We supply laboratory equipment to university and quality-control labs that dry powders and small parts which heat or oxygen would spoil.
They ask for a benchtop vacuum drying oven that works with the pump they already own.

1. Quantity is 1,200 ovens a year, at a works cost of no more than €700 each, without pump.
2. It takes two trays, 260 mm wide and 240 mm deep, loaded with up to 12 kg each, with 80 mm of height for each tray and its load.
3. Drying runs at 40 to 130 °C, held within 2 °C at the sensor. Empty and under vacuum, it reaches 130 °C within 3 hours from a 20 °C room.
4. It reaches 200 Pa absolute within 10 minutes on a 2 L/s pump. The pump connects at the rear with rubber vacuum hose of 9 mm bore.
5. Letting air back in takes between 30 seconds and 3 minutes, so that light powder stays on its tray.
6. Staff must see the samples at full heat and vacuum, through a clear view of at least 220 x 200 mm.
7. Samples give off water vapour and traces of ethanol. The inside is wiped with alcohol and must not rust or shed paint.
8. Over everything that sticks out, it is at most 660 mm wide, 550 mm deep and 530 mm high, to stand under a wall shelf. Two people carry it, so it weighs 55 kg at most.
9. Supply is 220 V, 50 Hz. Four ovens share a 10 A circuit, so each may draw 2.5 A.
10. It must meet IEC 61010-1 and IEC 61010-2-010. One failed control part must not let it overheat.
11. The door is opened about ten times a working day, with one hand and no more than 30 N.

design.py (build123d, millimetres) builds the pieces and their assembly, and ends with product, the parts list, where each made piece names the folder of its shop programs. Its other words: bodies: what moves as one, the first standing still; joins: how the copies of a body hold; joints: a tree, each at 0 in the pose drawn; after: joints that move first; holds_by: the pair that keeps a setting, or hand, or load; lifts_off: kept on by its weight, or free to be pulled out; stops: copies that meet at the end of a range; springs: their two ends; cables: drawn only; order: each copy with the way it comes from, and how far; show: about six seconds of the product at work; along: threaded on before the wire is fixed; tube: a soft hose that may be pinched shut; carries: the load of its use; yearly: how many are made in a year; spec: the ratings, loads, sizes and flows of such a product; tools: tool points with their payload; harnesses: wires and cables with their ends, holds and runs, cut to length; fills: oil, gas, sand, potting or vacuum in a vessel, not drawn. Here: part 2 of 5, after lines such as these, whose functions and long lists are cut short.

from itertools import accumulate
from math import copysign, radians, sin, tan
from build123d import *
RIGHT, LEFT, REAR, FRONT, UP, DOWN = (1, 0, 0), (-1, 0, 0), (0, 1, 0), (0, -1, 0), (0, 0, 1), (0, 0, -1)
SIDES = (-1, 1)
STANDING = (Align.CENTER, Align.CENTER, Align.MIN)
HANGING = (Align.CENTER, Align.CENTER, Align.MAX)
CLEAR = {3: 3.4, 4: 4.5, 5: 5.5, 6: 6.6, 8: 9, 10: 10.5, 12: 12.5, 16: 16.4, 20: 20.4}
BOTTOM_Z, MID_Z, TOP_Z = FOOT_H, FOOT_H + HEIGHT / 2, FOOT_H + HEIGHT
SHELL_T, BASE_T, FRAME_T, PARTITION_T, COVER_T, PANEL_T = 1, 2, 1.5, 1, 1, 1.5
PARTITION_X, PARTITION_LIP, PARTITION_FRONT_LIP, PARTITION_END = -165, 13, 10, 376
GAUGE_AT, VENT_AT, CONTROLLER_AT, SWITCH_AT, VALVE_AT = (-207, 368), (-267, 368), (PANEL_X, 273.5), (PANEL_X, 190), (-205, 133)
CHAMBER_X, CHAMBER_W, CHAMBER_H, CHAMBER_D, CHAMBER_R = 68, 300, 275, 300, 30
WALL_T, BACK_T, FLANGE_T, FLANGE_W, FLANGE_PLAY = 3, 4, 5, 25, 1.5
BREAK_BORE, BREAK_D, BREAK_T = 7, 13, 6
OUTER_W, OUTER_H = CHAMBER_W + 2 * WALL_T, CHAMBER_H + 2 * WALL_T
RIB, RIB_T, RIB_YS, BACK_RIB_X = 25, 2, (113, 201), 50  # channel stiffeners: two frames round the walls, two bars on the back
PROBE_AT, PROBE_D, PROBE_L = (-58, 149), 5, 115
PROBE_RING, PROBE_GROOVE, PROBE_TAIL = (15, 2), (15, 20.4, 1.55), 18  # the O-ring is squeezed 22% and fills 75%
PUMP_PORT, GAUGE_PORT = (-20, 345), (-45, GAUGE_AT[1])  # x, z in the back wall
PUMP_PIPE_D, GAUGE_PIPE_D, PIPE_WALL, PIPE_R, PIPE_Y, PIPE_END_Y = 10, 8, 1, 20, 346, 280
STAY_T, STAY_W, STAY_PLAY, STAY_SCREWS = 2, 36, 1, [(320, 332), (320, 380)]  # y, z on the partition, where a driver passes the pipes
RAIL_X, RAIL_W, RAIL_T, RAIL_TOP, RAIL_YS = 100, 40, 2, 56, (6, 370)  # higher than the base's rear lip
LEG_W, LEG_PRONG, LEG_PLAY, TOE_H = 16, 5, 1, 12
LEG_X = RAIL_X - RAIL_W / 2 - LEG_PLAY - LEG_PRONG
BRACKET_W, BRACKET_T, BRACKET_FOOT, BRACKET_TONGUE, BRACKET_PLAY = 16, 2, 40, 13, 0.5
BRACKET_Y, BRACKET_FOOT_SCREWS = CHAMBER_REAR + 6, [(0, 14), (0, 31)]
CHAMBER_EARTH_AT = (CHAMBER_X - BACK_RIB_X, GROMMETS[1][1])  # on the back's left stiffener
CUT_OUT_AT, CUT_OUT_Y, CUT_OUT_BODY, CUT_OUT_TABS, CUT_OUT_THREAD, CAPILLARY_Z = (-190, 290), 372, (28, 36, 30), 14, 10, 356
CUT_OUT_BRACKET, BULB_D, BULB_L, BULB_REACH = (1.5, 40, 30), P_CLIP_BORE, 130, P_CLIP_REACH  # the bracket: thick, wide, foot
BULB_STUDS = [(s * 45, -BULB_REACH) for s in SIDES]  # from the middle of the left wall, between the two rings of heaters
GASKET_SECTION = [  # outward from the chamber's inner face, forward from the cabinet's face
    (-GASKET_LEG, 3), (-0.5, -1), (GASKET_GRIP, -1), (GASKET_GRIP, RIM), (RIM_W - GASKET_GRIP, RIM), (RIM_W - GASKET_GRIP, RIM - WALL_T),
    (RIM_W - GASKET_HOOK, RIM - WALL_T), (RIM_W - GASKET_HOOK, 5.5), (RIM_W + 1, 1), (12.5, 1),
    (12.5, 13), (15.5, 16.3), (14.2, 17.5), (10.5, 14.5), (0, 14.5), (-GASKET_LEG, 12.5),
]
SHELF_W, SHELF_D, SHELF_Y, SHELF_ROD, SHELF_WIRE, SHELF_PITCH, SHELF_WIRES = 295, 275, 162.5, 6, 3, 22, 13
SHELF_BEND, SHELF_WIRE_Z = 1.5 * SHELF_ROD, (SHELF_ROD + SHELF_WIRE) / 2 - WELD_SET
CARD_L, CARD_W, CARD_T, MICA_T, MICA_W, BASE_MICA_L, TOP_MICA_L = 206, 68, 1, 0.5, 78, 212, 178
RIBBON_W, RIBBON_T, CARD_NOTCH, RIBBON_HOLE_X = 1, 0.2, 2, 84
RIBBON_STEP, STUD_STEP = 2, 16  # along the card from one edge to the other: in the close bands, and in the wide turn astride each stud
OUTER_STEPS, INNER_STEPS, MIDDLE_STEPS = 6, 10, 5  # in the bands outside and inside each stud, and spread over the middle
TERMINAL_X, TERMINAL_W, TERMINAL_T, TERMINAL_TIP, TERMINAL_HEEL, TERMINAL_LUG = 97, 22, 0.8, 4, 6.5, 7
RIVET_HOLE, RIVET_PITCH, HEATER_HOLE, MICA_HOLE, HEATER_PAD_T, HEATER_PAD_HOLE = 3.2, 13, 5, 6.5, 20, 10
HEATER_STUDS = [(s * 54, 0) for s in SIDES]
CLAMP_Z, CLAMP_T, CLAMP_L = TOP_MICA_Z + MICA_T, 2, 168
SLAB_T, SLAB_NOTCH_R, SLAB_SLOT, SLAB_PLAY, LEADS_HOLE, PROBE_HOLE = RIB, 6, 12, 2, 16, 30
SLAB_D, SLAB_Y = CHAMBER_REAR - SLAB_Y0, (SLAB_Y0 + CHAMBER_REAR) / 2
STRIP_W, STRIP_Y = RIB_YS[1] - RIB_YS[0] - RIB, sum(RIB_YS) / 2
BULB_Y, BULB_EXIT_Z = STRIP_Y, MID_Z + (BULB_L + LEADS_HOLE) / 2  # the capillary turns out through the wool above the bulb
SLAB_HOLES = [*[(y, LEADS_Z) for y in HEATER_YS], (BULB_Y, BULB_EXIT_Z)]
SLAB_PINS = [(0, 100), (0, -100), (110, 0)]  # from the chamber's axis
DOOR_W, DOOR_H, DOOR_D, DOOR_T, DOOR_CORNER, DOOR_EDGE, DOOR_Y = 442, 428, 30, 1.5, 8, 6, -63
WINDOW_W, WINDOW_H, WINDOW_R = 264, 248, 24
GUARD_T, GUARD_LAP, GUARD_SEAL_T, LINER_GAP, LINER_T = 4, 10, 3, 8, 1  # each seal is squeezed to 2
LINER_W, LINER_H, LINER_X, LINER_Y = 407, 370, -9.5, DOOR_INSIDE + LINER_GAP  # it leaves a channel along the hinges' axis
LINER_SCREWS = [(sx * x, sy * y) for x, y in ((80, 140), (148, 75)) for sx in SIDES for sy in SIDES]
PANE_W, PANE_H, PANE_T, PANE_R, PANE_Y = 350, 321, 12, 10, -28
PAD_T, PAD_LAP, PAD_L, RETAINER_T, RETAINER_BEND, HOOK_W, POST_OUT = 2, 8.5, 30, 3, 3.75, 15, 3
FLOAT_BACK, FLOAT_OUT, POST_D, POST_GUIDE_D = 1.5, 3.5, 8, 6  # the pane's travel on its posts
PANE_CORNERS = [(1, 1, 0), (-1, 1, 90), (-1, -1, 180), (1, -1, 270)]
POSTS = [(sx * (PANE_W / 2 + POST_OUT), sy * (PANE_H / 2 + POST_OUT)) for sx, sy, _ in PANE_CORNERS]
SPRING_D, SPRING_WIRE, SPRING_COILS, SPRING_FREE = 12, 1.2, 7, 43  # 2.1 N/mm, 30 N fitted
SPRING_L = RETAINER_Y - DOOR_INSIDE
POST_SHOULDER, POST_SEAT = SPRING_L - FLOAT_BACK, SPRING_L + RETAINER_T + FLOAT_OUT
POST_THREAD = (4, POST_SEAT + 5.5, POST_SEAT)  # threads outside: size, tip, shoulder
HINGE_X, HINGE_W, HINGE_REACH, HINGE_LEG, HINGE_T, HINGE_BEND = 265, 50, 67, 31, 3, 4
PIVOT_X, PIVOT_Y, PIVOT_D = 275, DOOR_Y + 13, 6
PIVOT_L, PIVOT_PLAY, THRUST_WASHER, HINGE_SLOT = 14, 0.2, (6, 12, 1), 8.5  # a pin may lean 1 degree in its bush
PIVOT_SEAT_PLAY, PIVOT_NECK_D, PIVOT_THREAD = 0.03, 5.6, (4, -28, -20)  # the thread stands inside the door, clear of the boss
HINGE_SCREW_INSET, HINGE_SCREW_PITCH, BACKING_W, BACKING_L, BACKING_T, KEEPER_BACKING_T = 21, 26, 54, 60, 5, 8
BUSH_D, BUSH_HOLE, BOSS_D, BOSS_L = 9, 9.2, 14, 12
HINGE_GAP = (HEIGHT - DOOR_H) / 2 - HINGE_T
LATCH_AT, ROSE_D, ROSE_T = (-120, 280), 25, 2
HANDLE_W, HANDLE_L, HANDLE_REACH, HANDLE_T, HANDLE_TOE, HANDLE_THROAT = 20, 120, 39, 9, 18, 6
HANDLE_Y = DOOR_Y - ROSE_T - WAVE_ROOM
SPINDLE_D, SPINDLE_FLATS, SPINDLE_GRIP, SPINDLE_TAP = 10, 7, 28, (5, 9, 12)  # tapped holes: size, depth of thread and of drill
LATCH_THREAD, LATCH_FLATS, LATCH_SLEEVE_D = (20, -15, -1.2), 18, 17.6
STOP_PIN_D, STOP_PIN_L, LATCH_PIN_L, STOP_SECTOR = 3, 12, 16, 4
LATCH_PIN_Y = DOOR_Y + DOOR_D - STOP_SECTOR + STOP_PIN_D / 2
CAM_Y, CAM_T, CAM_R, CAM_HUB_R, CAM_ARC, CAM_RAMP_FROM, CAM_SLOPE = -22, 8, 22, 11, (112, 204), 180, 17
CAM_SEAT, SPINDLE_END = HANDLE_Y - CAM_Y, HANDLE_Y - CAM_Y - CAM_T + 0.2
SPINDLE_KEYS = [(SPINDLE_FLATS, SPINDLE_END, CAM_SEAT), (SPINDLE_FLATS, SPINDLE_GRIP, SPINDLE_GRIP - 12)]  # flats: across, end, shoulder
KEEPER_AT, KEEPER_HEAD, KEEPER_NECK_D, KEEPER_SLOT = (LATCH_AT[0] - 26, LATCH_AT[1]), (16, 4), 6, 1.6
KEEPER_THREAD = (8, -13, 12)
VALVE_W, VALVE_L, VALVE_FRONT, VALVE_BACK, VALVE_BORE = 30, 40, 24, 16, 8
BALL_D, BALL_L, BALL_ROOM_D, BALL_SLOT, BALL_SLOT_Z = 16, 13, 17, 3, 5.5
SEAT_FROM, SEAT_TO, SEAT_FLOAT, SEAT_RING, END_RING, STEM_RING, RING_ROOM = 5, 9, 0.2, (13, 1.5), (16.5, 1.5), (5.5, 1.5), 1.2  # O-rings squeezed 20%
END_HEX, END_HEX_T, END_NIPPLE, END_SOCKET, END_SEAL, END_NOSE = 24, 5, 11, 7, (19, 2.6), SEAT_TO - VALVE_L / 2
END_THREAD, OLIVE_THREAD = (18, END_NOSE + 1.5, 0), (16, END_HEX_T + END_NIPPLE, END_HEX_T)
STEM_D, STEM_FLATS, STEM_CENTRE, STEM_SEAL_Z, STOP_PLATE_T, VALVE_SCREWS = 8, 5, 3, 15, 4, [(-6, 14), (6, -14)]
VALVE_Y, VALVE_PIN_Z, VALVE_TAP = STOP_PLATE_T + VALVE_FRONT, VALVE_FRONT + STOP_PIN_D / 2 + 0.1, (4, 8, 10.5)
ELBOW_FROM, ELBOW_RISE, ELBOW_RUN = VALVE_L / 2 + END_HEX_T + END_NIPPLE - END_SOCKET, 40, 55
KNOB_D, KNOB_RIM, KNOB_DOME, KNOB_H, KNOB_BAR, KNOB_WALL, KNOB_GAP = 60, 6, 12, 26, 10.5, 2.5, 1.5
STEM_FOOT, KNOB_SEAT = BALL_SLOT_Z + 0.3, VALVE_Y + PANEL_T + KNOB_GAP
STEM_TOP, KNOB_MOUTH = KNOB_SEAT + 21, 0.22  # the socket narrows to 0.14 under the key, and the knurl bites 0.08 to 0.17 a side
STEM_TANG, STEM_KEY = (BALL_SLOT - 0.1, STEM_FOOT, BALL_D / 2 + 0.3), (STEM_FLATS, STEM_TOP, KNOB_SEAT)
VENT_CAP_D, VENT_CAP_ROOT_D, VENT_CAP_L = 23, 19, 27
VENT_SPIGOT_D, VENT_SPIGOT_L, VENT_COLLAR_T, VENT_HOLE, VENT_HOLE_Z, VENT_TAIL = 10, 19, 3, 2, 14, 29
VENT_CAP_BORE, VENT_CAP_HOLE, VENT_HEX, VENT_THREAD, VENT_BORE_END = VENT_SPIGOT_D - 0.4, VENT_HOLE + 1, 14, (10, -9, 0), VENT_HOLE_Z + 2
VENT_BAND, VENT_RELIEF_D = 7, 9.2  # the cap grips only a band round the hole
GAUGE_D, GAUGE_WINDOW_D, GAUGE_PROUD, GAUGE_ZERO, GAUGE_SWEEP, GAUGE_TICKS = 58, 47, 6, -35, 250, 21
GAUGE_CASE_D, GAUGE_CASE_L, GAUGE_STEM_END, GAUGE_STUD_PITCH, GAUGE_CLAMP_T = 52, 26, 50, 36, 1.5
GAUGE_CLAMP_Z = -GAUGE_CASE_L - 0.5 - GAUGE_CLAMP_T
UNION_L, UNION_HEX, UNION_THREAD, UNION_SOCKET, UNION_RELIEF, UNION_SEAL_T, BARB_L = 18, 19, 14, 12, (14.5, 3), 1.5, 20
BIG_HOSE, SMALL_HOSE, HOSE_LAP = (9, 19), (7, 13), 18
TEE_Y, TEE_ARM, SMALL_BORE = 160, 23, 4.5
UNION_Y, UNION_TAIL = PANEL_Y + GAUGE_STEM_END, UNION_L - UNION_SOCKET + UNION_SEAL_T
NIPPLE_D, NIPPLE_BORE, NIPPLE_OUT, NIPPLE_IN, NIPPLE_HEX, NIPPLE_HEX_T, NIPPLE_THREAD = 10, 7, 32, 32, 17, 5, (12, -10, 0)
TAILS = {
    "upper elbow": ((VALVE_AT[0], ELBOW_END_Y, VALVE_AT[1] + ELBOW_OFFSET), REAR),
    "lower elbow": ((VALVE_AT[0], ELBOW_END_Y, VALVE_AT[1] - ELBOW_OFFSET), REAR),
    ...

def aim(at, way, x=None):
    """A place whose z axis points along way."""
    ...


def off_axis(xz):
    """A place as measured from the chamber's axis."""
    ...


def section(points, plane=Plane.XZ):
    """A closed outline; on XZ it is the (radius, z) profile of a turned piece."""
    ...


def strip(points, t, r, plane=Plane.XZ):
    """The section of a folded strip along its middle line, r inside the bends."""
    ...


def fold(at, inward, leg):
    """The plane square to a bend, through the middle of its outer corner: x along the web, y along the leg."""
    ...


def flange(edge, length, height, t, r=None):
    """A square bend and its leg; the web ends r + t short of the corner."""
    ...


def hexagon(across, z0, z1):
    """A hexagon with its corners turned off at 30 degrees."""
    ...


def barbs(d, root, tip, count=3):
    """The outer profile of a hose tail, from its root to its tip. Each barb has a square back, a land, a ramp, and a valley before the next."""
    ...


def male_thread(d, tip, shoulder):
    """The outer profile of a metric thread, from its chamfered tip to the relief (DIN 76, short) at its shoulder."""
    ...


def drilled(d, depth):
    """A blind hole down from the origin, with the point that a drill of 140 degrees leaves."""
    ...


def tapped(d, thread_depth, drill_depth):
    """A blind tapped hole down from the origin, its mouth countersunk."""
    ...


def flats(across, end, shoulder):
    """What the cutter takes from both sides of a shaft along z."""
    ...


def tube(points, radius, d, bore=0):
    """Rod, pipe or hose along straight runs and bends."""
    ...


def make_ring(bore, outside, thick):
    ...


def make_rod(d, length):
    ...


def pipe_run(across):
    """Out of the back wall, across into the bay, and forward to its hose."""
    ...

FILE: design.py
def make_pump_pipe():
    return tube(pipe_run(VALVE_AT[0] - PUMP_PORT[0]), PIPE_R, PUMP_PIPE_D, PUMP_PIPE_D - 2 * PIPE_WALL)


def make_gauge_pipe():
    return tube(pipe_run(GAUGE_AT[0] - GAUGE_PORT[0]), PIPE_R, GAUGE_PIPE_D, GAUGE_PIPE_D - 2 * PIPE_WALL)


def make_pipe_stay():
    """A fork over both pipes. It takes the push and pull of their hoses, and has play for the hot chamber's growth."""
    low, high, near = STAY_SCREWS[0][1] - 7, STAY_SCREWS[1][1] + 7, STAY_SCREWS[0][0] - 9
    with BuildPart() as stay:
        with BuildSketch():
            with Locations((near, low)):
                RectangleRounded(PIPE_Y + STAY_W / 2 - near, high - low, 3, align=Align.MIN)
            for (_, z), d in ((PUMP_PORT, PUMP_PIPE_D), (GAUGE_PORT, GAUGE_PIPE_D)):
                with Locations((PIPE_Y, low)):
                    SlotCenterToCenter(2 * (z - low), d + 2 * STAY_PLAY, rotation=90, mode=Mode.SUBTRACT)
            with Locations(*STAY_SCREWS):
                SlotOverall(8, CLEAR[4], mode=Mode.SUBTRACT)
        extrude(amount=STAY_T)
    return stay.part


def make_thermal_break():
    """A mica stand-off on each stud between flange and front frame."""
    return make_ring(BREAK_BORE, BREAK_D, BREAK_T)


def make_chamber_bracket():
    """Its tongue holds a rear leg down on the rail, and lets it slide as the hot chamber grows."""
    t, high = BRACKET_T, TOE_H + BRACKET_PLAY + BRACKET_T / 2
    with BuildPart() as bracket:
        extrude(strip([(BRACKET_FOOT, t / 2), (0, t / 2), (0, high), (-BRACKET_TONGUE, high)], t, t, Plane.YZ), amount=BRACKET_W / 2, both=True)
        with Locations(*BRACKET_FOOT_SCREWS):
            Hole(CLEAR[5] / 2)
    return bracket.part


def make_door_gasket():
    """A U over the rim. As the hot ring outgrows the steel, its inner leg bears on the wall and keeps the bead hooked behind the rim.
    The lip makes the first seal; under vacuum the pane bears on the crown with 1 MPa."""
    half_w, half_h = CHAMBER_W / 2 - CHAMBER_R, CHAMBER_H / 2 - CHAMBER_R
    outline = [(CHAMBER_R + u, v) for u, v in GASKET_SECTION]
    with BuildPart() as gasket:
        for sx, sy, turn in PANE_CORNERS:
            centre, out = (sx * half_w, sy * half_h, 0), Vector(RIGHT).rotate(Axis.Z, turn)
            plane = fold(centre, out, UP)
            revolve(section(outline, plane), Axis(centre, UP), 90)
            extrude(section(outline, plane), amount=2 * (half_h if sx == sy else half_w), dir=plane.z_dir)
    return gasket.part


def make_temperature_probe():
    """Sheathed Pt100 with a bulkhead fitting M12 x 1; the hexagon seats on the wall at z = 0, with an O-ring in its face."""
    with BuildPart() as probe:
        Cylinder(PROBE_D / 2, PROBE_L + BACK_T, align=STANDING)
        fillet(probe.edges().sort_by(Axis.Z)[-1], 2)
        Cylinder(6, 16, align=STANDING)
        add(hexagon(24, -6, 0))
        add(make_ring(*PROBE_GROOVE), rotation=(180, 0, 0), mode=Mode.SUBTRACT)
        Cylinder(3.5, PROBE_TAIL, align=HANGING)
    return probe.part


def make_thermal_cut_out():
    """The switch of a capillary limiter: a bush M10 x 1 with the reset button in it, and two tabs."""
    with BuildPart() as limiter:
        Box(*CUT_OUT_BODY, align=HANGING)
        fillet(limiter.edges().filter_by(Axis.Z), 3)
        Cylinder(CUT_OUT_THREAD / 2, 9, align=STANDING)
        Cylinder(2, 12, align=STANDING)
        with Locations((0, 0, -CUT_OUT_BODY[2])), GridLocations(0, CUT_OUT_TABS, 1, 2):
            Box(6.3, 0.8, 9, align=HANGING)
    return limiter.part


def make_cut_out_bracket():
    """An angle on the partition that holds the reset button out through the rear cover."""
    (t, wide, foot), wall = CUT_OUT_BRACKET, PARTITION_X - CUT_OUT_AT[0]
    with BuildPart() as bracket:
        extrude(strip([(-CUT_OUT_BODY[0] / 2, -t / 2), (wall - t / 2, -t / 2), (wall - t / 2, -foot)], t, t), amount=wide / 2, both=True)
        Hole(CLEAR[CUT_OUT_THREAD] / 2)
    return bracket.part


# ---------------------------------------------------------------- shelves


def make_shelf_frame():
    """One hard-drawn rod. Its butt weld lies on the right ledge, where the load does not bend it."""
    with BuildPart() as frame:
        with BuildSketch(mode=Mode.PRIVATE) as outline:
            RectangleRounded(SHELF_W - SHELF_ROD, SHELF_D - SHELF_ROD, SHELF_BEND)
        with BuildSketch(Plane.XZ):
            with Locations(((SHELF_W - SHELF_ROD) / 2, 0)):
                Circle(SHELF_ROD / 2)
        sweep(path=outline.sketch.wire())
    return frame.part


def make_shelf_bar():
    return make_rod(SHELF_ROD, SHELF_W - 2 * SHELF_ROD)


def make_shelf_wire():
    return make_rod(SHELF_WIRE, SHELF_D)


# ---------------------------------------------------------------- heaters


def ribbon_notches():
    """Where the ribbon goes round the card's edges, near and far in turn."""
    first = HEATER_STUDS[0][0] - STUD_STEP - OUTER_STEPS * RIBBON_STEP
    steps = [RIBBON_STEP] * OUTER_STEPS + [STUD_STEP] * 2 + [RIBBON_STEP] * INNER_STEPS
    middle = [-2 * (first + sum(steps)) / MIDDLE_STEPS] * MIDDLE_STEPS
    return [(x, SIDES[k % 2] * (CARD_W / 2 - CARD_NOTCH)) for k, x in enumerate(accumulate([first, *steps, *middle, *steps[::-1]]))]


def make_mica_card():
    """A notch holds the ribbon at every turn, and a hole at each end."""
    with BuildPart() as card:
        with BuildSketch():
            RectangleRounded(CARD_L, CARD_W, 3)
            with Locations(*[(x, copysign(CARD_W / 2, y)) for x, y in ribbon_notches()]):
                Rectangle(1.5 * RIBBON_W, 2 * CARD_NOTCH, mode=Mode.SUBTRACT)
            with Locations(*HEATER_STUDS):
                Circle(MICA_HOLE / 2, mode=Mode.SUBTRACT)
            with GridLocations(2 * TERMINAL_X, RIVET_PITCH, 2, 2):
                Circle(RIVET_HOLE / 2, mode=Mode.SUBTRACT)
            with GridLocations(2 * RIBBON_HOLE_X, 0, 2, 1):
                Circle(RIVET_HOLE / 2, mode=Mode.SUBTRACT)
        extrude(amount=CARD_T)
    return card.part


def make_heater_ribbon():
    """Wound taut and straight from notch to notch. Each end comes up through its hole in the card, and rises to its terminal."""
    half, threaded, riser = RIBBON_W / 2, RIBBON_HOLE_X + RIBBON_W, TERMINAL_X - TERMINAL_HEEL
    through, notches = threaded + half - RIBBON_T, ribbon_notches()
    stops = [(-threaded, half), *[(x, y + copysign(RIBBON_T, y)) for x, y in notches], (threaded, -half)]
    with BuildPart() as ribbon:
        for first, z in enumerate((-RIBBON_T, CARD_T)):
            with BuildSketch(Plane.XY.offset(z)):
                for ends in zip(stops[first::2], stops[first + 1::2]):
                    (x0, y0), (x1, y1) = sorted(ends, key=lambda at: at[1])
                    Polygon((x0 - half, y0), (x0 + half, y0), (x1 + half, y1), (x1 - half, y1), align=None)
                if z > 0:
                    with GridLocations(through + riser, 0, 2, 1):
                        Rectangle(riser - through, RIBBON_W)
            extrude(amount=RIBBON_T)
        with Locations(*[(x, y + copysign(RIBBON_T / 2, y)) for x, y in notches]):
            Box(RIBBON_W - 0.2, RIBBON_T, CARD_T, align=STANDING)
        with GridLocations(2 * through + RIBBON_T, 0, 2, 1):
            Box(RIBBON_T, RIBBON_W, CARD_T, align=STANDING)
        with Locations((0, 0, CARD_T)), GridLocations(2 * riser - RIBBON_T, 0, 2, 1):
            Box(RIBBON_T, RIBBON_W, TERMINAL_LUG, align=STANDING)
    return ribbon.part


def make_heater_terminal():
    """An angle on the card's end, which two rivets keep from turning. The ribbon is spot-welded to one side of its upright, the lead to the other."""
    t, heel = TERMINAL_T, TERMINAL_T / 2 - TERMINAL_HEEL
    with BuildPart() as tab:
        extrude(strip([(heel, TERMINAL_LUG), (heel, t / 2), (TERMINAL_TIP, t / 2)], t, t), amount=TERMINAL_W / 2, both=True)
        chamfer(tab.edges().filter_by(Axis.Z).group_by(Axis.X)[-1], 1)
        with GridLocations(0, RIVET_PITCH, 1, 2):
            Hole(RIVET_HOLE / 2)
    return tab.part


def make_terminal_rivet():
    """An eyelet, whose head under the card is no thicker than the ribbon."""
    top, lip = CARD_T + TERMINAL_T, RIBBON_T
    with BuildPart() as rivet:
        revolve(section([(1.2, -lip), (2.7, -lip), (2.7, 0), (1.5, 0), (1.5, top), (2.7, top), (2.7, top + 2 * lip), (1.2, top + 2 * lip)]), Axis.Z)
    return rivet.part


def mica_cover(length):
    with BuildPart() as sheet:
        with BuildSketch():
            RectangleRounded(length, MICA_W, 3)
            with Locations(*HEATER_STUDS):
                Circle(MICA_HOLE / 2, mode=Mode.SUBTRACT)
        extrude(amount=MICA_T)
    return sheet.part


def make_base_mica():
    return mica_cover(BASE_MICA_L)


def make_top_mica():
    return mica_cover(TOP_MICA_L)


def make_clamp_plate():
    """A shallow channel. Each nut draws it down midway between two bands of the winding, and so presses both on the wall."""
    t, half = CLAMP_T, MICA_W / 2
    with BuildPart() as plate:
        extrude(strip([(-half, 12), (-half, t / 2), (half, t / 2), (half, 12)], t, t, Plane.YZ), amount=CLAMP_L / 2, both=True)
        with Locations(*HEATER_STUDS):
            Hole(HEATER_HOLE / 2)
    return plate.part


# ---------------------------------------------------------------- insulation


def slab(length, width, t=SLAB_T):
    with BuildPart() as wool:
        Box(length, width, t, align=STANDING)
    return wool.part


def make_heater_insulation():
    """It lies in the clamp plate's channel, over the two nuts."""
    with BuildPart() as wool:
        add(slab(CLAMP_L, MICA_W - 3 * CLAMP_T, HEATER_PAD_T))
        with Locations(*HEATER_STUDS):
            Hole(HEATER_PAD_HOLE / 2)
    return wool.part


def make_bulb_insulation():
    """The strip on the left wall: thinner, over the cut-out's bulb and its clips."""
    with BuildPart() as wool:
        add(slab(OUTER_H, STRIP_W, HEATER_PAD_T))
        with Locations(*BULB_STUDS, (BULB_EXIT_Z - MID_Z, 0)):
            Hole(LEADS_HOLE / 2)
    return wool.part


def make_long_insulation_strip():
    return slab(OUTER_W + 2 * SLAB_T, STRIP_W)


def make_short_insulation_strip():
    return slab(OUTER_H, STRIP_W)


def make_roof_insulation():
    return slab(OUTER_W + 3 * SLAB_T, SLAB_D)


def make_floor_insulation():
    """Notched round the rear legs and their brackets."""
    with BuildPart() as wool:
        add(make_roof_insulation())
        with BuildSketch():
            with Locations(*[(s * (LEG_X + RAIL_W / 2) - SLAB_T / 2, SLAB_D / 2) for s in SIDES]):
                RectangleRounded(RAIL_W + 2 * SLAB_PLAY, 2 * BRACKET_TONGUE, SLAB_NOTCH_R)
        extrude(amount=SLAB_T, mode=Mode.SUBTRACT)
    return wool.part


def make_right_insulation():
    return slab(OUTER_H + 3 * SLAB_T, SLAB_D)


def make_left_insulation():
    """A hole for the leads of each ring; the capillary is laid into its own through a knife cut."""
    with BuildPart() as wool:
        add(make_right_insulation())
        with Locations(*[(z - MID_Z - SLAB_T / 2, y - SLAB_Y) for y, z in SLAB_HOLES]):
            Hole(LEADS_HOLE / 2)
    return wool.part


def rear_layer(*slits):
    """Both rear layers have holes for their pins and room for the brackets. A slit from the left passes each pipe, and each place given."""
    left = -OUTER_W / 2 - 2 * SLAB_T
    with BuildSketch() as outline:
        Rectangle(OUTER_W + 4 * SLAB_T, OUTER_H + 4 * SLAB_T)
        with Locations(*SLAB_PINS):
            Circle(1.5, mode=Mode.SUBTRACT)
        with Locations(*[(s * RAIL_X, RAIL_TOP - MID_Z) for s in SIDES]):
            RectangleRounded(BRACKET_W + 2 * SLAB_PLAY, 2 * (TOE_H + 2 * BRACKET_T), SLAB_NOTCH_R, mode=Mode.SUBTRACT)
        for x, z in map(off_axis, (PUMP_PORT, GAUGE_PORT, *slits)):
            with Locations((left, z)):
                RectangleRounded(2 * (x - left) + SLAB_SLOT, SLAB_SLOT, SLAB_NOTCH_R - 0.5, mode=Mode.SUBTRACT)
    return outline.sketch


def make_rear_inner_insulation():
    """It covers the whole back, round the two stiffeners and the probe's fitting."""
    with BuildPart() as wool:
        with BuildSketch():
            add(rear_layer())
            with GridLocations(2 * BACK_RIB_X, 0, 2, 1):
                RectangleRounded(RIB + 2 * SLAB_PLAY, OUTER_H + 2 * SLAB_PLAY, SLAB_NOTCH_R, mode=Mode.SUBTRACT)
            with Locations(off_axis(PROBE_AT)):
                RectangleRounded(PROBE_HOLE, PROBE_HOLE, 2 * SLAB_NOTCH_R, mode=Mode.SUBTRACT)
        extrude(amount=SLAB_T)
    return wool.part


def make_rear_outer_insulation():
    """The earth wire and the probe's lead each lie in a slit, over the inner layer."""
    with BuildPart() as wool:
        extrude(rear_layer(CHAMBER_EARTH_AT, PROBE_AT), amount=SLAB_T)
    return wool.part


def make_lacing_wire():
    out = 2 * SLAB_T + 0.65
    with BuildPart() as wire:
        with BuildSketch(mode=Mode.PRIVATE) as outline:
            RectangleRounded(OUTER_W + 2 * out, OUTER_H + 2 * out, 1)
        with BuildSketch(Plane.XZ):
            with Locations((OUTER_W / 2 + out, 0)):
                Circle(0.5)
        sweep(path=outline.sketch.wire())
    return wire.part


# ---------------------------------------------------------------- door: z from its face to the rear, y down


def on_door(xz):
    return (xz[0] - CHAMBER_X, MID_Z - xz[1])


def door_form(inset, depth):
    """The door as a solid, so far under its outer face."""
    with BuildPart() as form:
        with BuildSketch(Plane.XY.offset(inset)):
            RectangleRounded(DOOR_W - 2 * inset, DOOR_H - 2 * inset, DOOR_CORNER - inset)
        extrude(amount=depth - inset)
        fillet(form.edges().group_by(Axis.Z)[0], DOOR_EDGE - inset)
    return form.part


def latch_hole():
    """Its two flats keep the latch's bush from turning."""
    with BuildSketch() as hole:
        with Locations(on_door(LATCH_AT)):
            Circle(CLEAR[LATCH_THREAD[0]] / 2)
            Rectangle(LATCH_FLATS + 0.3, ROSE_D, mode=Mode.INTERSECT)
    return hole.sketch


def make_door_pan():
    """A shallow drawn tray with round corners."""
    with BuildPart() as pan:
        add(door_form(0, DOOR_D))
        add(door_form(DOOR_T, DOOR_D), mode=Mode.SUBTRACT)
        with BuildSketch():
            RectangleRounded(WINDOW_W, WINDOW_H, WINDOW_R)
            add(latch_hole())
        extrude(amount=DOOR_T, mode=Mode.SUBTRACT)
        with Locations(aim((PIVOT_X - CHAMBER_X, 0, PIVOT_Y - DOOR_Y), REAR)):
            Hole(BUSH_HOLE / 2)
    return pan.part


def make_door_liner():
    """Clamps the outer pane between its seals and throws the heat back."""
    t = LINER_T
    with BuildPart() as liner:
        with BuildSketch():
            with Locations((LINER_X, 0)):
                Rectangle(LINER_W - 4 * t, LINER_H - 4 * t)
            RectangleRounded(WINDOW_W, WINDOW_H, WINDOW_R, mode=Mode.SUBTRACT)
            for places, d in ((LINER_SCREWS, 5), (POSTS, SPRING_D + 4), ([on_door(LATCH_AT)], 38)):
                with Locations(*places):
                    Circle(d / 2, mode=Mode.SUBTRACT)
        extrude(amount=t)
        for s in SIDES:
            add(flange(fold((LINER_X + s * LINER_W / 2, 0, t), (-s, 0, 0), DOWN), LINER_H - 4 * t - 1, LINER_GAP, t))
            add(flange(fold((LINER_X, s * LINER_H / 2, t), (0, -s, 0), DOWN), LINER_W - 4 * t - 1, LINER_GAP, t))
    return liner.part


def make_outer_pane():
    with BuildPart() as pane:
        with BuildSketch():
            RectangleRounded(WINDOW_W + 2 * GUARD_LAP, WINDOW_H + 2 * GUARD_LAP, WINDOW_R + GUARD_LAP)
        extrude(amount=GUARD_T)
    return pane.part


def make_window_seal():
    with BuildPart() as seal:
        with BuildSketch():
            RectangleRounded(WINDOW_W + 2 * GUARD_LAP, WINDOW_H + 2 * GUARD_LAP, WINDOW_R + GUARD_LAP)
            RectangleRounded(WINDOW_W, WINDOW_H, WINDOW_R, mode=Mode.SUBTRACT)
        extrude(amount=GUARD_SEAL_T)
    return seal.part


def make_inner_pane():
    with BuildPart() as pane:
        with BuildSketch():
            RectangleRounded(PANE_W, PANE_H, PANE_R)
        extrude(amount=PANE_T)
        chamfer(pane.edges().filter_by(Plane.XY), 0.8)
    return pane.part


def make_corner_pad():
    """A channel round the pane's corner, which would come to a point at the origin."""
    with BuildPart() as pad:
        with BuildSketch(Plane.XY.offset(-PAD_T)) as outline:
            Polygon((PAD_T, PAD_T), (-PAD_L, PAD_T), (-PAD_L, -PAD_LAP), (-PAD_LAP, -PAD_LAP), (-PAD_LAP, -PAD_L), (PAD_T, -PAD_L), align=None)
            fillet(outline.vertices().sort_by_distance((PAD_T, PAD_T, 0))[0], PANE_R + PAD_T)
            fillet(outline.vertices().sort_by_distance((-PAD_LAP, -PAD_LAP, 0))[0], PANE_R)
        extrude(amount=PANE_T + 2 * PAD_T)
        fillet(pad.edges().filter_by(Plane.XY).filter_by(lambda edge: max(edge.center().X, edge.center().Y) > -PAD_T), RETAINER_BEND)
        with BuildSketch():
            with Locations((-PAD_L, -PAD_L)):
                RectangleRounded(2 * PAD_L, 2 * PAD_L, PANE_R)
        extrude(amount=PANE_T, mode=Mode.SUBTRACT)
    return pad.part


def make_pane_retainer():
    """Two hooks take the padded corner of the pane."""
    t, ear = RETAINER_T, 10
    back, top, root, far = PAD_T + t / 2, PANE_T + 2 * PAD_T + 1.5 * t, PAD_T - RETAINER_BEND, POST_OUT + ear
    hook = [(-PAD_LAP, t / 2), (back, t / 2), (back, top), (-PAD_LAP, top)]
    side = [(-15, -PAD_L), (root, -PAD_L), (root, HOOK_W + t - PAD_L), (far, -3)]
    with BuildPart() as retainer:
        with BuildSketch() as outline:
            Polygon(*side, (far, far), *[(y, x) for x, y in side[::-1]], align=None)
            fillet(outline.vertices().sort_by_distance((far, far, 0))[:3], ear)
            with Locations((POST_OUT, POST_OUT)):
                Circle(CLEAR[POST_GUIDE_D] / 2, mode=Mode.SUBTRACT)
        extrude(amount=t)
        extrude(strip(hook, t, RETAINER_BEND, Plane.XZ.offset(PAD_L)), amount=HOOK_W, dir=REAR)
        extrude(strip(hook, t, RETAINER_BEND, Plane.YZ.offset(-PAD_L)), amount=HOOK_W, dir=RIGHT)
    return retainer.part


def make_pane_post():
    """Stud-welded to the door. Its shoulder and the nut's washer end the pane's travel."""
    r, guide = POST_D / 2, POST_GUIDE_D / 2
    with BuildPart() as post:
        steps = [(guide, POST_SEAT), (guide, POST_SHOULDER), (r, POST_SHOULDER), (r, 0), (0, 0)]
        revolve(section([(0, POST_THREAD[1]), *male_thread(*POST_THREAD), *steps]), Axis.Z)
    return post.part


def make_pane_spring():
    return make_ring(SPRING_D - 2 * SPRING_WIRE, SPRING_D, SPRING_L)


# ---------------------------------------------------------------- hinges and latch


def hinge_plate(slot_turn):
    t = HINGE_T
    with BuildPart() as plate:
        extrude(strip([(-HINGE_REACH, t / 2), (-t / 2, t / 2), (-t / 2, HINGE_LEG)], t, HINGE_BEND, Plane.YZ), amount=HINGE_W / 2, both=True)
        fillet(plate.edges().filter_by(Axis.Z).group_by(Axis.Y)[0] + plate.edges().filter_by(Axis.Y).group_by(Axis.Z)[-1], 3)
        with Locations((PIVOT_X - HINGE_X, PIVOT_Y)):
            Hole(PIVOT_D / 2)
        with BuildSketch(Plane.XZ):
            with Locations((0, HINGE_SCREW_INSET)), GridLocations(HINGE_SCREW_PITCH, 0, 2, 1):
                SlotOverall(HINGE_SLOT, CLEAR[5], rotation=slot_turn)
        extrude(amount=t, mode=Mode.SUBTRACT)
    return plate.part


def make_lower_hinge_plate():
    """It carries the door; its level slots set the door square."""
    return hinge_plate(0)


def make_upper_hinge_plate():
    """It goes on after the door; its upright slots take up the door's height."""
    with BuildPart() as plate:
        add(hinge_plate(90))
        mirror(about=Plane.XY, mode=Mode.REPLACE)
    return plate.part


def make_hinge_pin():
    """Its head is TIG-welded all round to the loose hinge plate and dressed. The lower pin's thread is the stud for the door's earth wire."""
    seat, running, neck = (PIVOT_D - PIVOT_SEAT_PLAY) / 2, (PIVOT_D - PIVOT_PLAY) / 2, PIVOT_NECK_D / 2
    with BuildPart() as pin:
        shank = [(seat, 0), (seat, 0.3 - HINGE_T), (running, -HINGE_T), (running, 1 - PIVOT_L), (neck, -PIVOT_L), (neck, PIVOT_THREAD[2])]
        revolve(section([(0, 2), (5.5, 2), (5.5, 0), *shank, *male_thread(*PIVOT_THREAD)[::-1], (0, PIVOT_THREAD[1])]), Axis.Z)
        fillet(pin.edges().filter_by(GeomType.CIRCLE).sort_by(Axis.Z)[-1], 1.5)
    return pin.part


def make_hinge_boss():
    with BuildPart() as boss:
        add(make_ring(BUSH_D, BOSS_D, BOSS_L))
        chamfer(boss.edges().filter_by(GeomType.CIRCLE), 0.3)
    return boss.part


def make_hinge_bush():
    """The lower one's flange carries the door on the thrust washer."""
    r, bore, thick = BUSH_D / 2 + 0.02, PIVOT_D / 2, HINGE_GAP - THRUST_WASHER[2]
    with BuildPart() as bush:
        outside = [(7, -thick), (7, 0), (r, 0), (r, BOSS_L - 1), (r - 0.4, BOSS_L)]
        revolve(section([(bore, 0.4 - thick), (bore + 0.4, -thick), *outside, (bore, BOSS_L)]), Axis.Z)
    return bush.part


def make_latch_spindle():
    """z = 0 at the handle's hub. Flats key it into the handle and the cam."""
    r, screw_hole = SPINDLE_D / 2 - 0.03, tapped(*SPINDLE_TAP)
    with BuildPart() as spindle:
        nose, groove = [(0, SPINDLE_END), (r - 0.5, SPINDLE_END), (r, SPINDLE_END + 0.5)], [(r, 8), (r - 1, 8), (r - 1, 11), (r, 11)]
        revolve(section([*nose, *groove, (r, SPINDLE_GRIP), (0, SPINDLE_GRIP)]), Axis.Z)
        for key in SPINDLE_KEYS:
            add(flats(*key), mode=Mode.SUBTRACT)
        with Locations(aim((0, 0, SPINDLE_END), DOWN)):
            add(screw_hole, mode=Mode.SUBTRACT)
        with Locations(aim((0, 0, HANDLE_Y - LATCH_PIN_Y), REAR)):
            Hole(STOP_PIN_D / 2)
    return spindle.part


def make_handle():
    """A square hub, a flat bar and a toe, moulded over the spindle; the mould parts down its middle."""
    top, bottom, back = HANDLE_W / 2, HANDLE_W / 2 - HANDLE_L, HANDLE_REACH - HANDLE_T
    with BuildPart() as handle:
        with BuildSketch(Plane.YZ) as side:
            toe = [(bottom, HANDLE_REACH - HANDLE_TOE), (bottom + 5, HANDLE_REACH - HANDLE_TOE), (bottom + 6, back)]
            Polygon((top, 0), (top, HANDLE_REACH), (bottom, HANDLE_REACH), *toe, (-top, back), (-top, 0), align=None)
            fillet(side.vertices().filter_by(lambda v: v.Y > back + 1 or v.X < -HANDLE_W), 2)
            fillet(side.vertices().sort_by_distance((-top, back, 0))[0], HANDLE_THROAT)
        extrude(amount=HANDLE_W / 2, both=True, taper=1)
        fillet(handle.edges().filter_by(lambda edge: abs(edge.center().X) > top - 0.1 and edge.center().Z > 1), 1.5)
        add(make_latch_spindle(), mode=Mode.SUBTRACT)
    return handle.part


def make_latch_bush():
    """The rose shows under the handle. Flats hold it in the door; the ends of the spindle's cross pin swing in two quarters cut from its end."""
    (size, _, collar), bore, sleeve = LATCH_THREAD, SPINDLE_D / 2, LATCH_SLEEVE_D / 2
    with BuildPart() as bush:
        rose = [(ROSE_D / 2, 0), (ROSE_D / 2, ROSE_T - 0.8), (ROSE_D / 2 - 0.8, ROSE_T), (bore + 0.2, ROSE_T), (bore, ROSE_T - 0.2)]
        shank = [(bore, -DOOR_D), (sleeve - 0.3, -DOOR_D), (sleeve, 0.3 - DOOR_D), *male_thread(*LATCH_THREAD), (size / 2, collar), (size / 2, 0)]
        revolve(section(rose + shank), Axis.Z)
        add(flats(LATCH_FLATS, -DOOR_D, 0), mode=Mode.SUBTRACT)
        with PolarLocations(0, 2), Locations((-STOP_PIN_D / 2, STOP_PIN_D / 2, -DOOR_D)):
            Box(ROSE_D, ROSE_D, STOP_SECTOR, align=(Align.MIN, Align.MAX, Align.MIN), mode=Mode.SUBTRACT)
    return bush.part


def make_latch_cam():
    with BuildPart() as cam:
        with BuildSketch() as outline:
            with BuildLine():
                rim = CenterArc((0, 0), CAM_R, CAM_ARC[0], CAM_ARC[1] - CAM_ARC[0])
                Polyline(rim @ 1, (0, 0), rim @ 0)
            make_face()
            Circle(CAM_HUB_R)
            fillet(outline.vertices().filter_by(lambda v: v.X < 0), 2)
        extrude(amount=CAM_T)
        with BuildSketch():
            Circle(SPINDLE_D / 2 + 0.1)
            Rectangle(SPINDLE_FLATS + 0.15, 2 * SPINDLE_D, mode=Mode.INTERSECT)
        extrude(amount=CAM_T, mode=Mode.SUBTRACT)
        with BuildPart(mode=Mode.SUBTRACT):
            with Locations(Pos(0, 0, CAM_T) * Rot(0, 0, CAM_RAMP_FROM - 90) * Rot(0, CAM_SLOPE, 0)):
                Box(2 * CAM_R, 3 * CAM_R, CAM_T, align=(Align.MIN, Align.CENTER, Align.MIN))
    return cam.part


def make_keeper():
    """A mushroom stud M8, screwed into the frame as far as the gasket needs and locked."""
    under, top, r = -CAM_Y, KEEPER_HEAD[1] - CAM_Y, KEEPER_HEAD[0] / 2
    with BuildPart() as keeper:
        head = [(KEEPER_NECK_D / 2, under), (r - 1, under), (r, under + 1), (r, top - 1), (r - 1, top), (0, top)]
        revolve(section([(0, KEEPER_THREAD[1]), *male_thread(*KEEPER_THREAD), *head]), Axis.Z)
        fillet(keeper.edges().filter_by(GeomType.CIRCLE).sort_by_distance((0, 0, under))[0], 0.6)
        with Locations((0, 0, top)):
            Box(KEEPER_SLOT, 2 * r, KEEPER_SLOT, align=HANGING, mode=Mode.SUBTRACT)
    return keeper.part


# ---------------------------------------------------------------- vacuum valve: z along the stem, y along the flow


def make_valve_body():
    """A length of flat bar, bored through for ball and seats. Each port has a thread and a counterbore for its O-ring."""
    end, thread_r, (seal_d, seal_l) = VALVE_L / 2, END_THREAD[0] / 2, END_SEAL
    port = [(BALL_ROOM_D / 2, SEAT_TO), (thread_r, SEAT_TO), (thread_r, end - seal_l), (seal_d / 2, end - seal_l), (seal_d / 2, end - 0.5), (seal_d / 2 + 0.3, end)]
    screw_hole = tapped(*VALVE_TAP)
    with BuildPart() as body:
        with Locations((0, 0, -VALVE_BACK)):
            Box(VALVE_W, VALVE_L, VALVE_FRONT + VALVE_BACK, align=STANDING)
        revolve(section([(0, -end), *[(r, -y) for r, y in port[::-1]], *port, (0, end)], Plane.XY), Axis.Y, mode=Mode.SUBTRACT)
        with Locations((0, 0, VALVE_FRONT)):
            CounterSinkHole(STEM_D / 2, STEM_D / 2 + 0.5, VALVE_FRONT, 60)
            with Locations(*VALVE_SCREWS):
                add(screw_hole, mode=Mode.SUBTRACT)
    return body.part


def make_valve_ball():
    """Shut: the bore lies across the flow, and the slot lets the ball float onto its seat."""
    bore, end = VALVE_BORE / 2, BALL_L / 2
    with BuildPart() as ball:
        with BuildSketch():
            mouth = [(end - 0.3, bore), (end, bore + 0.3), (end, BALL_D)]
            Polygon(*mouth, *[(-x, r) for x, r in mouth[::-1]], align=None)
            Circle(BALL_D / 2, mode=Mode.INTERSECT)
        revolve(axis=Axis.X)
        with Locations((0, 0, BALL_SLOT_Z)):
            Box(BALL_SLOT, BALL_D, BALL_D, align=STANDING, mode=Mode.SUBTRACT)
    return ball.part


def make_valve_seat():
    """It floats: the O-ring on its spigot seals its back and presses it on the ball."""
    bore, r, spigot = VALVE_BORE / 2, BALL_ROOM_D / 2 - 0.1, SEAT_RING[0] / 2
    step, back = SEAT_TO - RING_ROOM, SEAT_TO - SEAT_FLOAT
    with BuildPart() as seat:
        revolve(section([(bore, SEAT_FROM), (r - 0.3, SEAT_FROM), (r, SEAT_FROM + 0.3), (r, step), (spigot, step), (spigot, back), (bore, back)]), Axis.Z)
        Sphere(BALL_D / 2, mode=Mode.SUBTRACT)
    return seat.part


def make_valve_end():
    """Screws into the body behind a seat (M18 x 1) and takes a tube of 10 in a compression joint (M16 x 1.5)."""
    r, neck, tip = END_THREAD[0] / 2, END_SEAL[0] / 2 - RING_ROOM, OLIVE_THREAD[1]
    socket = PUMP_PIPE_D / 2 + 0.05
    with BuildPart() as end:
        nose = [(0, END_NOSE), (neck, END_NOSE), (neck, END_THREAD[1]), (r, END_THREAD[1] + r - neck)]
        groove = [(r, -END_SEAL[1]), (neck, -END_SEAL[1]), (neck, 0)]
        revolve(section([*nose, *groove, *male_thread(*OLIVE_THREAD)[::-1], (0, tip)]), Axis.Z)
        add(hexagon(END_HEX, 0, END_HEX_T))
        bore = [(0, END_NOSE), (VALVE_BORE / 2, END_NOSE), (VALVE_BORE / 2, tip - END_SOCKET), (socket, tip - END_SOCKET), (socket, tip - 2.3), (6.2, tip), (0, tip)]
        revolve(section(bore), Axis.Z, mode=Mode.SUBTRACT)
    return end.part


def make_olive():
    with BuildPart() as olive:
        revolve(section([(5, -2), (5.2, -2), (6.2, 0), (6.2, 1), (5.2, 3), (5, 3)]), Axis.Z)
    return olive.part

def make_union_nut():
    with BuildPart() as nut:
        add(hexagon(19, -7, 5))
        revolve(section([(0, -7), (8, -7), (8, 1), (6.2, 1), (5.2, 3), (5.2, 5), (0, 5)]), Axis.Z, mode=Mode.SUBTRACT)
    return nut.part


def make_valve_elbow():
    return tube([(0, 0, 0), (0, 0, ELBOW_RISE), (ELBOW_RUN, 0, ELBOW_RISE)], PIPE_R, PUMP_PIPE_D, PUMP_PIPE_D - 2 * PIPE_WALL)


def make_valve_stem():
    """Its tang turns the ball; its knurled key reaches into the knob's bar. The stop pin, shut in between body and panel, keeps it in."""
    r, groove = STEM_D / 2 - 0.03, STEM_D / 2 - RING_ROOM
    with BuildPart() as stem:
        seal = [(r, STEM_SEAL_Z - 1), (groove, STEM_SEAL_Z - 1), (groove, STEM_SEAL_Z + 1), (r, STEM_SEAL_Z + 1)]
        revolve(section([(0, STEM_FOOT), (r, STEM_FOOT), *seal, (r, STEM_TOP), (0, STEM_TOP)]), Axis.Z)
        chamfer(stem.edges().filter_by(GeomType.CIRCLE).sort_by(Axis.Z)[-1], 0.5)
        with Locations((0, 0, STEM_TOP)):
            Cone(0, STEM_CENTRE / 2, STEM_CENTRE / 2, align=HANGING, mode=Mode.SUBTRACT)  # for the tailstock
        add(flats(*STEM_TANG), mode=Mode.SUBTRACT)
        add(flats(*STEM_KEY), rotation=(0, 0, 90), mode=Mode.SUBTRACT)
        with Locations(aim((0, 0, VALVE_PIN_Z), REAR)):
            Hole(STOP_PIN_D / 2)
    return stem.part


def make_valve_stop_plate():
    """Between body and panel: the stem's pin swings through the quarter window."""
    with BuildPart() as plate:
        with BuildSketch():
            RectangleRounded(VALVE_W, VALVE_L + 4, 2)
            with Locations(*VALVE_SCREWS):
                Circle(CLEAR[4] / 2, mode=Mode.SUBTRACT)
        extrude(amount=STOP_PLATE_T)
        with BuildSketch():
            with Locations((-STOP_PIN_D / 2, STOP_PIN_D / 2)):
                Rectangle(VALVE_W, VALVE_W, align=(Align.MIN, Align.MAX))
            Circle(9.5, mode=Mode.INTERSECT)
            Circle(STEM_D / 2 + 0.5)
        extrude(amount=STOP_PLATE_T, mode=Mode.SUBTRACT)
    return plate.part


def knob_form(inset):
    """The domed skirt with its grip bar, so far under the outer face."""
    r, rim, dome = KNOB_D / 2 - inset, KNOB_RIM - inset, KNOB_DOME - inset
    with BuildPart() as form:
        with BuildSketch():
            SlotOverall(KNOB_D - 3 - 2 * inset, KNOB_BAR + 1 - 2 * inset)
        extrude(amount=KNOB_H - inset, taper=1.5)
        fillet(form.edges().group_by(Axis.Z)[-1], 3.5 - inset)
        with BuildSketch(Plane.XZ) as skirt:
            with BuildLine():
                Polyline((0, dome), (0, 0), (r, 0), (r - 0.3, rim))
                TangentArc((0, dome), (r - 0.3, rim), tangent=(1, 0))
            make_face()
            fillet(skirt.vertices().sort_by(Axis.X)[-2], 0.8)
        revolve(axis=Axis.Z)
        fillet(form.edges().filter_by(GeomType.BSPLINE).filter_by_position(Axis.Z, rim, dome), 1)
    return form.part


def make_valve_knob():
    with BuildPart() as knob:
        add(knob_form(0))
        with BuildPart(mode=Mode.SUBTRACT):  # hollow but for the hub
            add(knob_form(KNOB_WALL))
            with BuildSketch():
                RectangleRounded(STEM_D + 3.5, STEM_FLATS + 2 * KNOB_WALL, 3.5)
            extrude(amount=KNOB_H, taper=-1, mode=Mode.SUBTRACT)
        with BuildSketch():
            Circle((STEM_D + KNOB_MOUTH) / 2 - 0.03)
            Rectangle(2 * STEM_D, STEM_FLATS + KNOB_MOUTH, mode=Mode.INTERSECT)
        extrude(amount=KNOB_H - KNOB_WALL, taper=0.5, mode=Mode.SUBTRACT)
    return knob.part


# ---------------------------------------------------------------- vent, gauge and hoses


def make_vent_tube():
    """Shut at the front. Its cross hole looks down."""
    r, low, near, tip = VENT_SPIGOT_D / 2, VENT_RELIEF_D / 2, VENT_HOLE_Z - VENT_BAND / 2, VENT_COLLAR_T + VENT_SPIGOT_L
    bore = drilled(SMALL_BORE, VENT_TAIL + VENT_BORE_END)
    with BuildPart() as vent:
        band = [(low, near - 1), (r, near), (r, near + VENT_BAND), (low, near + VENT_BAND + 1)]
        spigot = [(low, VENT_COLLAR_T), (low, 5.7), (r + 0.3, 7), (low, 9), *band, (low, tip - 1), (low - 0.5, tip), (0, tip)]
        revolve(section([(0, -VENT_TAIL), *barbs(GAUGE_PIPE_D, VENT_THREAD[1], -VENT_TAIL)[::-1], *male_thread(*VENT_THREAD), *spigot]), Axis.Z)
        add(hexagon(VENT_HEX, 0, VENT_COLLAR_T))
        with Locations(aim((0, 0, -VENT_TAIL), DOWN)):
            add(bore, mode=Mode.SUBTRACT)
        with Locations(aim((0, 0, VENT_HOLE_Z), FRONT)):
            Cylinder(VENT_HOLE / 2, VENT_SPIGOT_D, align=STANDING, mode=Mode.SUBTRACT)
    return vent.part


def make_vent_cap():
    """A rubber bung; a quarter turn brings its side hole over the tube's."""
    r, deep, lift = VENT_CAP_BORE / 2, VENT_SPIGOT_L + 1, VENT_COLLAR_T
    with BuildPart() as cap:
        groove = [(r, 9 - lift), (r + 0.6, 7 - lift), (r, 6 - lift)]
        revolve(section([(0, deep), (r, deep), *groove, (r, 0), (VENT_CAP_ROOT_D / 2, 0), (VENT_CAP_D / 2, VENT_CAP_L), (0, VENT_CAP_L)]), Axis.Z)
        fillet(cap.edges().filter_by(GeomType.CIRCLE).sort_by(SortBy.RADIUS)[-1], 2)
        with Locations(aim((0, 0, VENT_HOLE_Z - lift), LEFT)):
            Cylinder(VENT_CAP_HOLE / 2, VENT_CAP_D, align=STANDING, mode=Mode.SUBTRACT)
    return cap.part


def make_gauge_case():
    """Panel gauge with a chrome bezel, a rear stem M14 x 1.5 and two studs for its clamp."""
    r, window, case = GAUGE_D / 2, GAUGE_WINDOW_D / 2, GAUGE_CASE_D / 2
    with BuildPart() as gauge:
        with BuildSketch(Plane.XZ):
            with BuildLine():
                room = [(window, GAUGE_PROUD), (window, GAUGE_PROUD - 1), (window + 1, GAUGE_PROUD - 1), (window + 1, 0), (1, 0), (1, -6), (0, -6)]
                stem = [(0, -GAUGE_CASE_L), (2, -GAUGE_CASE_L), (2, -GAUGE_STEM_END), (7, -GAUGE_STEM_END), (7, -GAUGE_CASE_L)]
                Polyline(*room, *stem, (case, -GAUGE_CASE_L), (case, 0), (r, 0))
                RadiusArc((window, GAUGE_PROUD), (r, 0), 7)
            make_face()
        revolve(axis=Axis.Z)
        with BuildSketch(Plane.XY.offset(-GAUGE_CASE_L)):
            Rectangle(15, 15)
            Circle(2, mode=Mode.SUBTRACT)
            with GridLocations(0, GAUGE_STUD_PITCH, 1, 2):
                Circle(2)
        extrude(amount=-10)
    return gauge.part


def make_gauge_dial():
    """Ticks at every 0.005 MPa, long ones at every 0.02."""
    with BuildPart() as dial:
        add(make_ring(3, GAUGE_WINDOW_D + 2, 1))
        with BuildSketch(Plane.XY.offset(1)):
            with PolarLocations(17, GAUGE_TICKS, GAUGE_ZERO, GAUGE_SWEEP, endpoint=True):
                Rectangle(2.5, 0.5, align=(Align.MAX, Align.CENTER))
            with PolarLocations(17, 6, GAUGE_ZERO, GAUGE_SWEEP, endpoint=True):
                Rectangle(4.5, 0.9, align=(Align.MAX, Align.CENTER))
        extrude(amount=-0.4, mode=Mode.SUBTRACT)
    return dial.part


def make_gauge_needle():
    with BuildPart() as needle:
        with BuildSketch(Plane.XY.offset(2)):
            Polygon((17, 0.3), (-12, 1.2), (-12, -1.2), (17, -0.3), align=None)
            Circle(2.5)
        extrude(amount=0.5)
        with Locations((0, 0, 2)):
            Cylinder(0.97, 8, align=HANGING)
    return needle.part


def make_gauge_clamp():
    """A stirrup whose legs press on the back of the panel."""
    t, half, web = GAUGE_CLAMP_T, GAUGE_CASE_D / 2 + 3.5, GAUGE_CLAMP_Z + GAUGE_CLAMP_T / 2
    with BuildPart() as clamp:
        extrude(strip([(-half, -PANEL_T), (-half, web), (half, web), (half, -PANEL_T)], t, t, Plane.YZ), amount=13, both=True)
        with BuildSketch(Plane.XY.offset(GAUGE_CLAMP_Z)):
            Rectangle(16, 16)
            with GridLocations(0, GAUGE_STUD_PITCH, 1, 2):
                Circle(CLEAR[4] / 2)
        extrude(amount=t, mode=Mode.SUBTRACT)
    return clamp.part


def make_gauge_union():
    """z = 0 at the end of the gauge's stem, M14 x 1.5, which seals on a flat washer."""
    mouth, floor, tip = UNION_SEAL_T - UNION_SOCKET, UNION_SEAL_T, UNION_TAIL + BARB_L
    r, (relief_d, relief_l) = UNION_THREAD / 2, UNION_RELIEF
    with BuildPart() as union:
        add(hexagon(UNION_HEX, mouth, UNION_TAIL))
        revolve(section([(0, UNION_TAIL), *barbs(GAUGE_PIPE_D, UNION_TAIL, tip), (0, tip)]), Axis.Z)
        socket = [(0, mouth), (r + 0.25, mouth), (r, mouth + 0.25), (r, floor - relief_l), (relief_d / 2, floor - relief_l), (relief_d / 2, floor)]
        revolve(section([*socket, (SMALL_BORE / 2, floor), (SMALL_BORE / 2, tip), (0, tip)]), Axis.Z, mode=Mode.SUBTRACT)
    return union.part


def make_pump_nipple():
    """Bulkhead M12 x 1 with a barb of 10 at each end."""
    with BuildPart() as nipple:
        inside, outside = barbs(NIPPLE_D, NIPPLE_THREAD[1], -NIPPLE_IN), barbs(NIPPLE_D, NIPPLE_HEX_T, NIPPLE_OUT)
        revolve(section([(0, -NIPPLE_IN), *inside[::-1], *male_thread(*NIPPLE_THREAD), *outside, (0, NIPPLE_OUT)]), Axis.Z)
        add(hexagon(NIPPLE_HEX, 0, NIPPLE_HEX_T))
        Hole(NIPPLE_BORE / 2)
    return nipple.part


def make_hose_tee():
    arms = [Plane(origin=(0, 0, 0), x_dir=UP, z_dir=Vector(UP).cross(Vector(way))) for way in (FRONT, REAR, LEFT)]
    with BuildPart() as tee:
        Box(9, 9, 9)
        for plane in arms:
            revolve(section([(0, 4), *barbs(GAUGE_PIPE_D, 4, TEE_ARM), (0, TEE_ARM)], plane), Axis((0, 0, 0), plane.y_dir))
        with Locations(Plane.XZ):
            Hole(SMALL_BORE / 2 + 0.25)
        with Locations(Plane.YZ):
            Cylinder(SMALL_BORE / 2, TEE_ARM, align=HANGING, mode=Mode.SUBTRACT)
    return tee.part


def on_tail(name, out):
    """The point so far beyond the tip of a hose tail."""
    tip, way = TAILS[name]
    return Vector(tip) + Vector(way) * out


def hose(start, end, lead_in, lead_out, radius, size):
    """From one tail to another, with its origin at the first tip."""
    points = [on_tail(start, -HOSE_LAP), on_tail(start, lead_in), *([on_tail(end, lead_out)] if lead_out else []), on_tail(end, -HOSE_LAP)]
    return tube([p - on_tail(start, 0) for p in points], radius, size[1], size[0])


def make_chamber_hose():
    return hose("upper elbow", "pump pipe", 45, 45, 80, BIG_HOSE)


def make_pump_hose():
    return hose("lower elbow", "nipple", 50, 50, 200, BIG_HOSE)


def make_vent_hose():
    return hose("vent", "tee branch", TEE_Y - on_tail("vent", 0).Y, 0, 36, SMALL_HOSE)


def make_straight_hose(start, end):
    return make_ring(*SMALL_HOSE, (on_tail(end, -HOSE_LAP) - on_tail(start, -HOSE_LAP)).length)
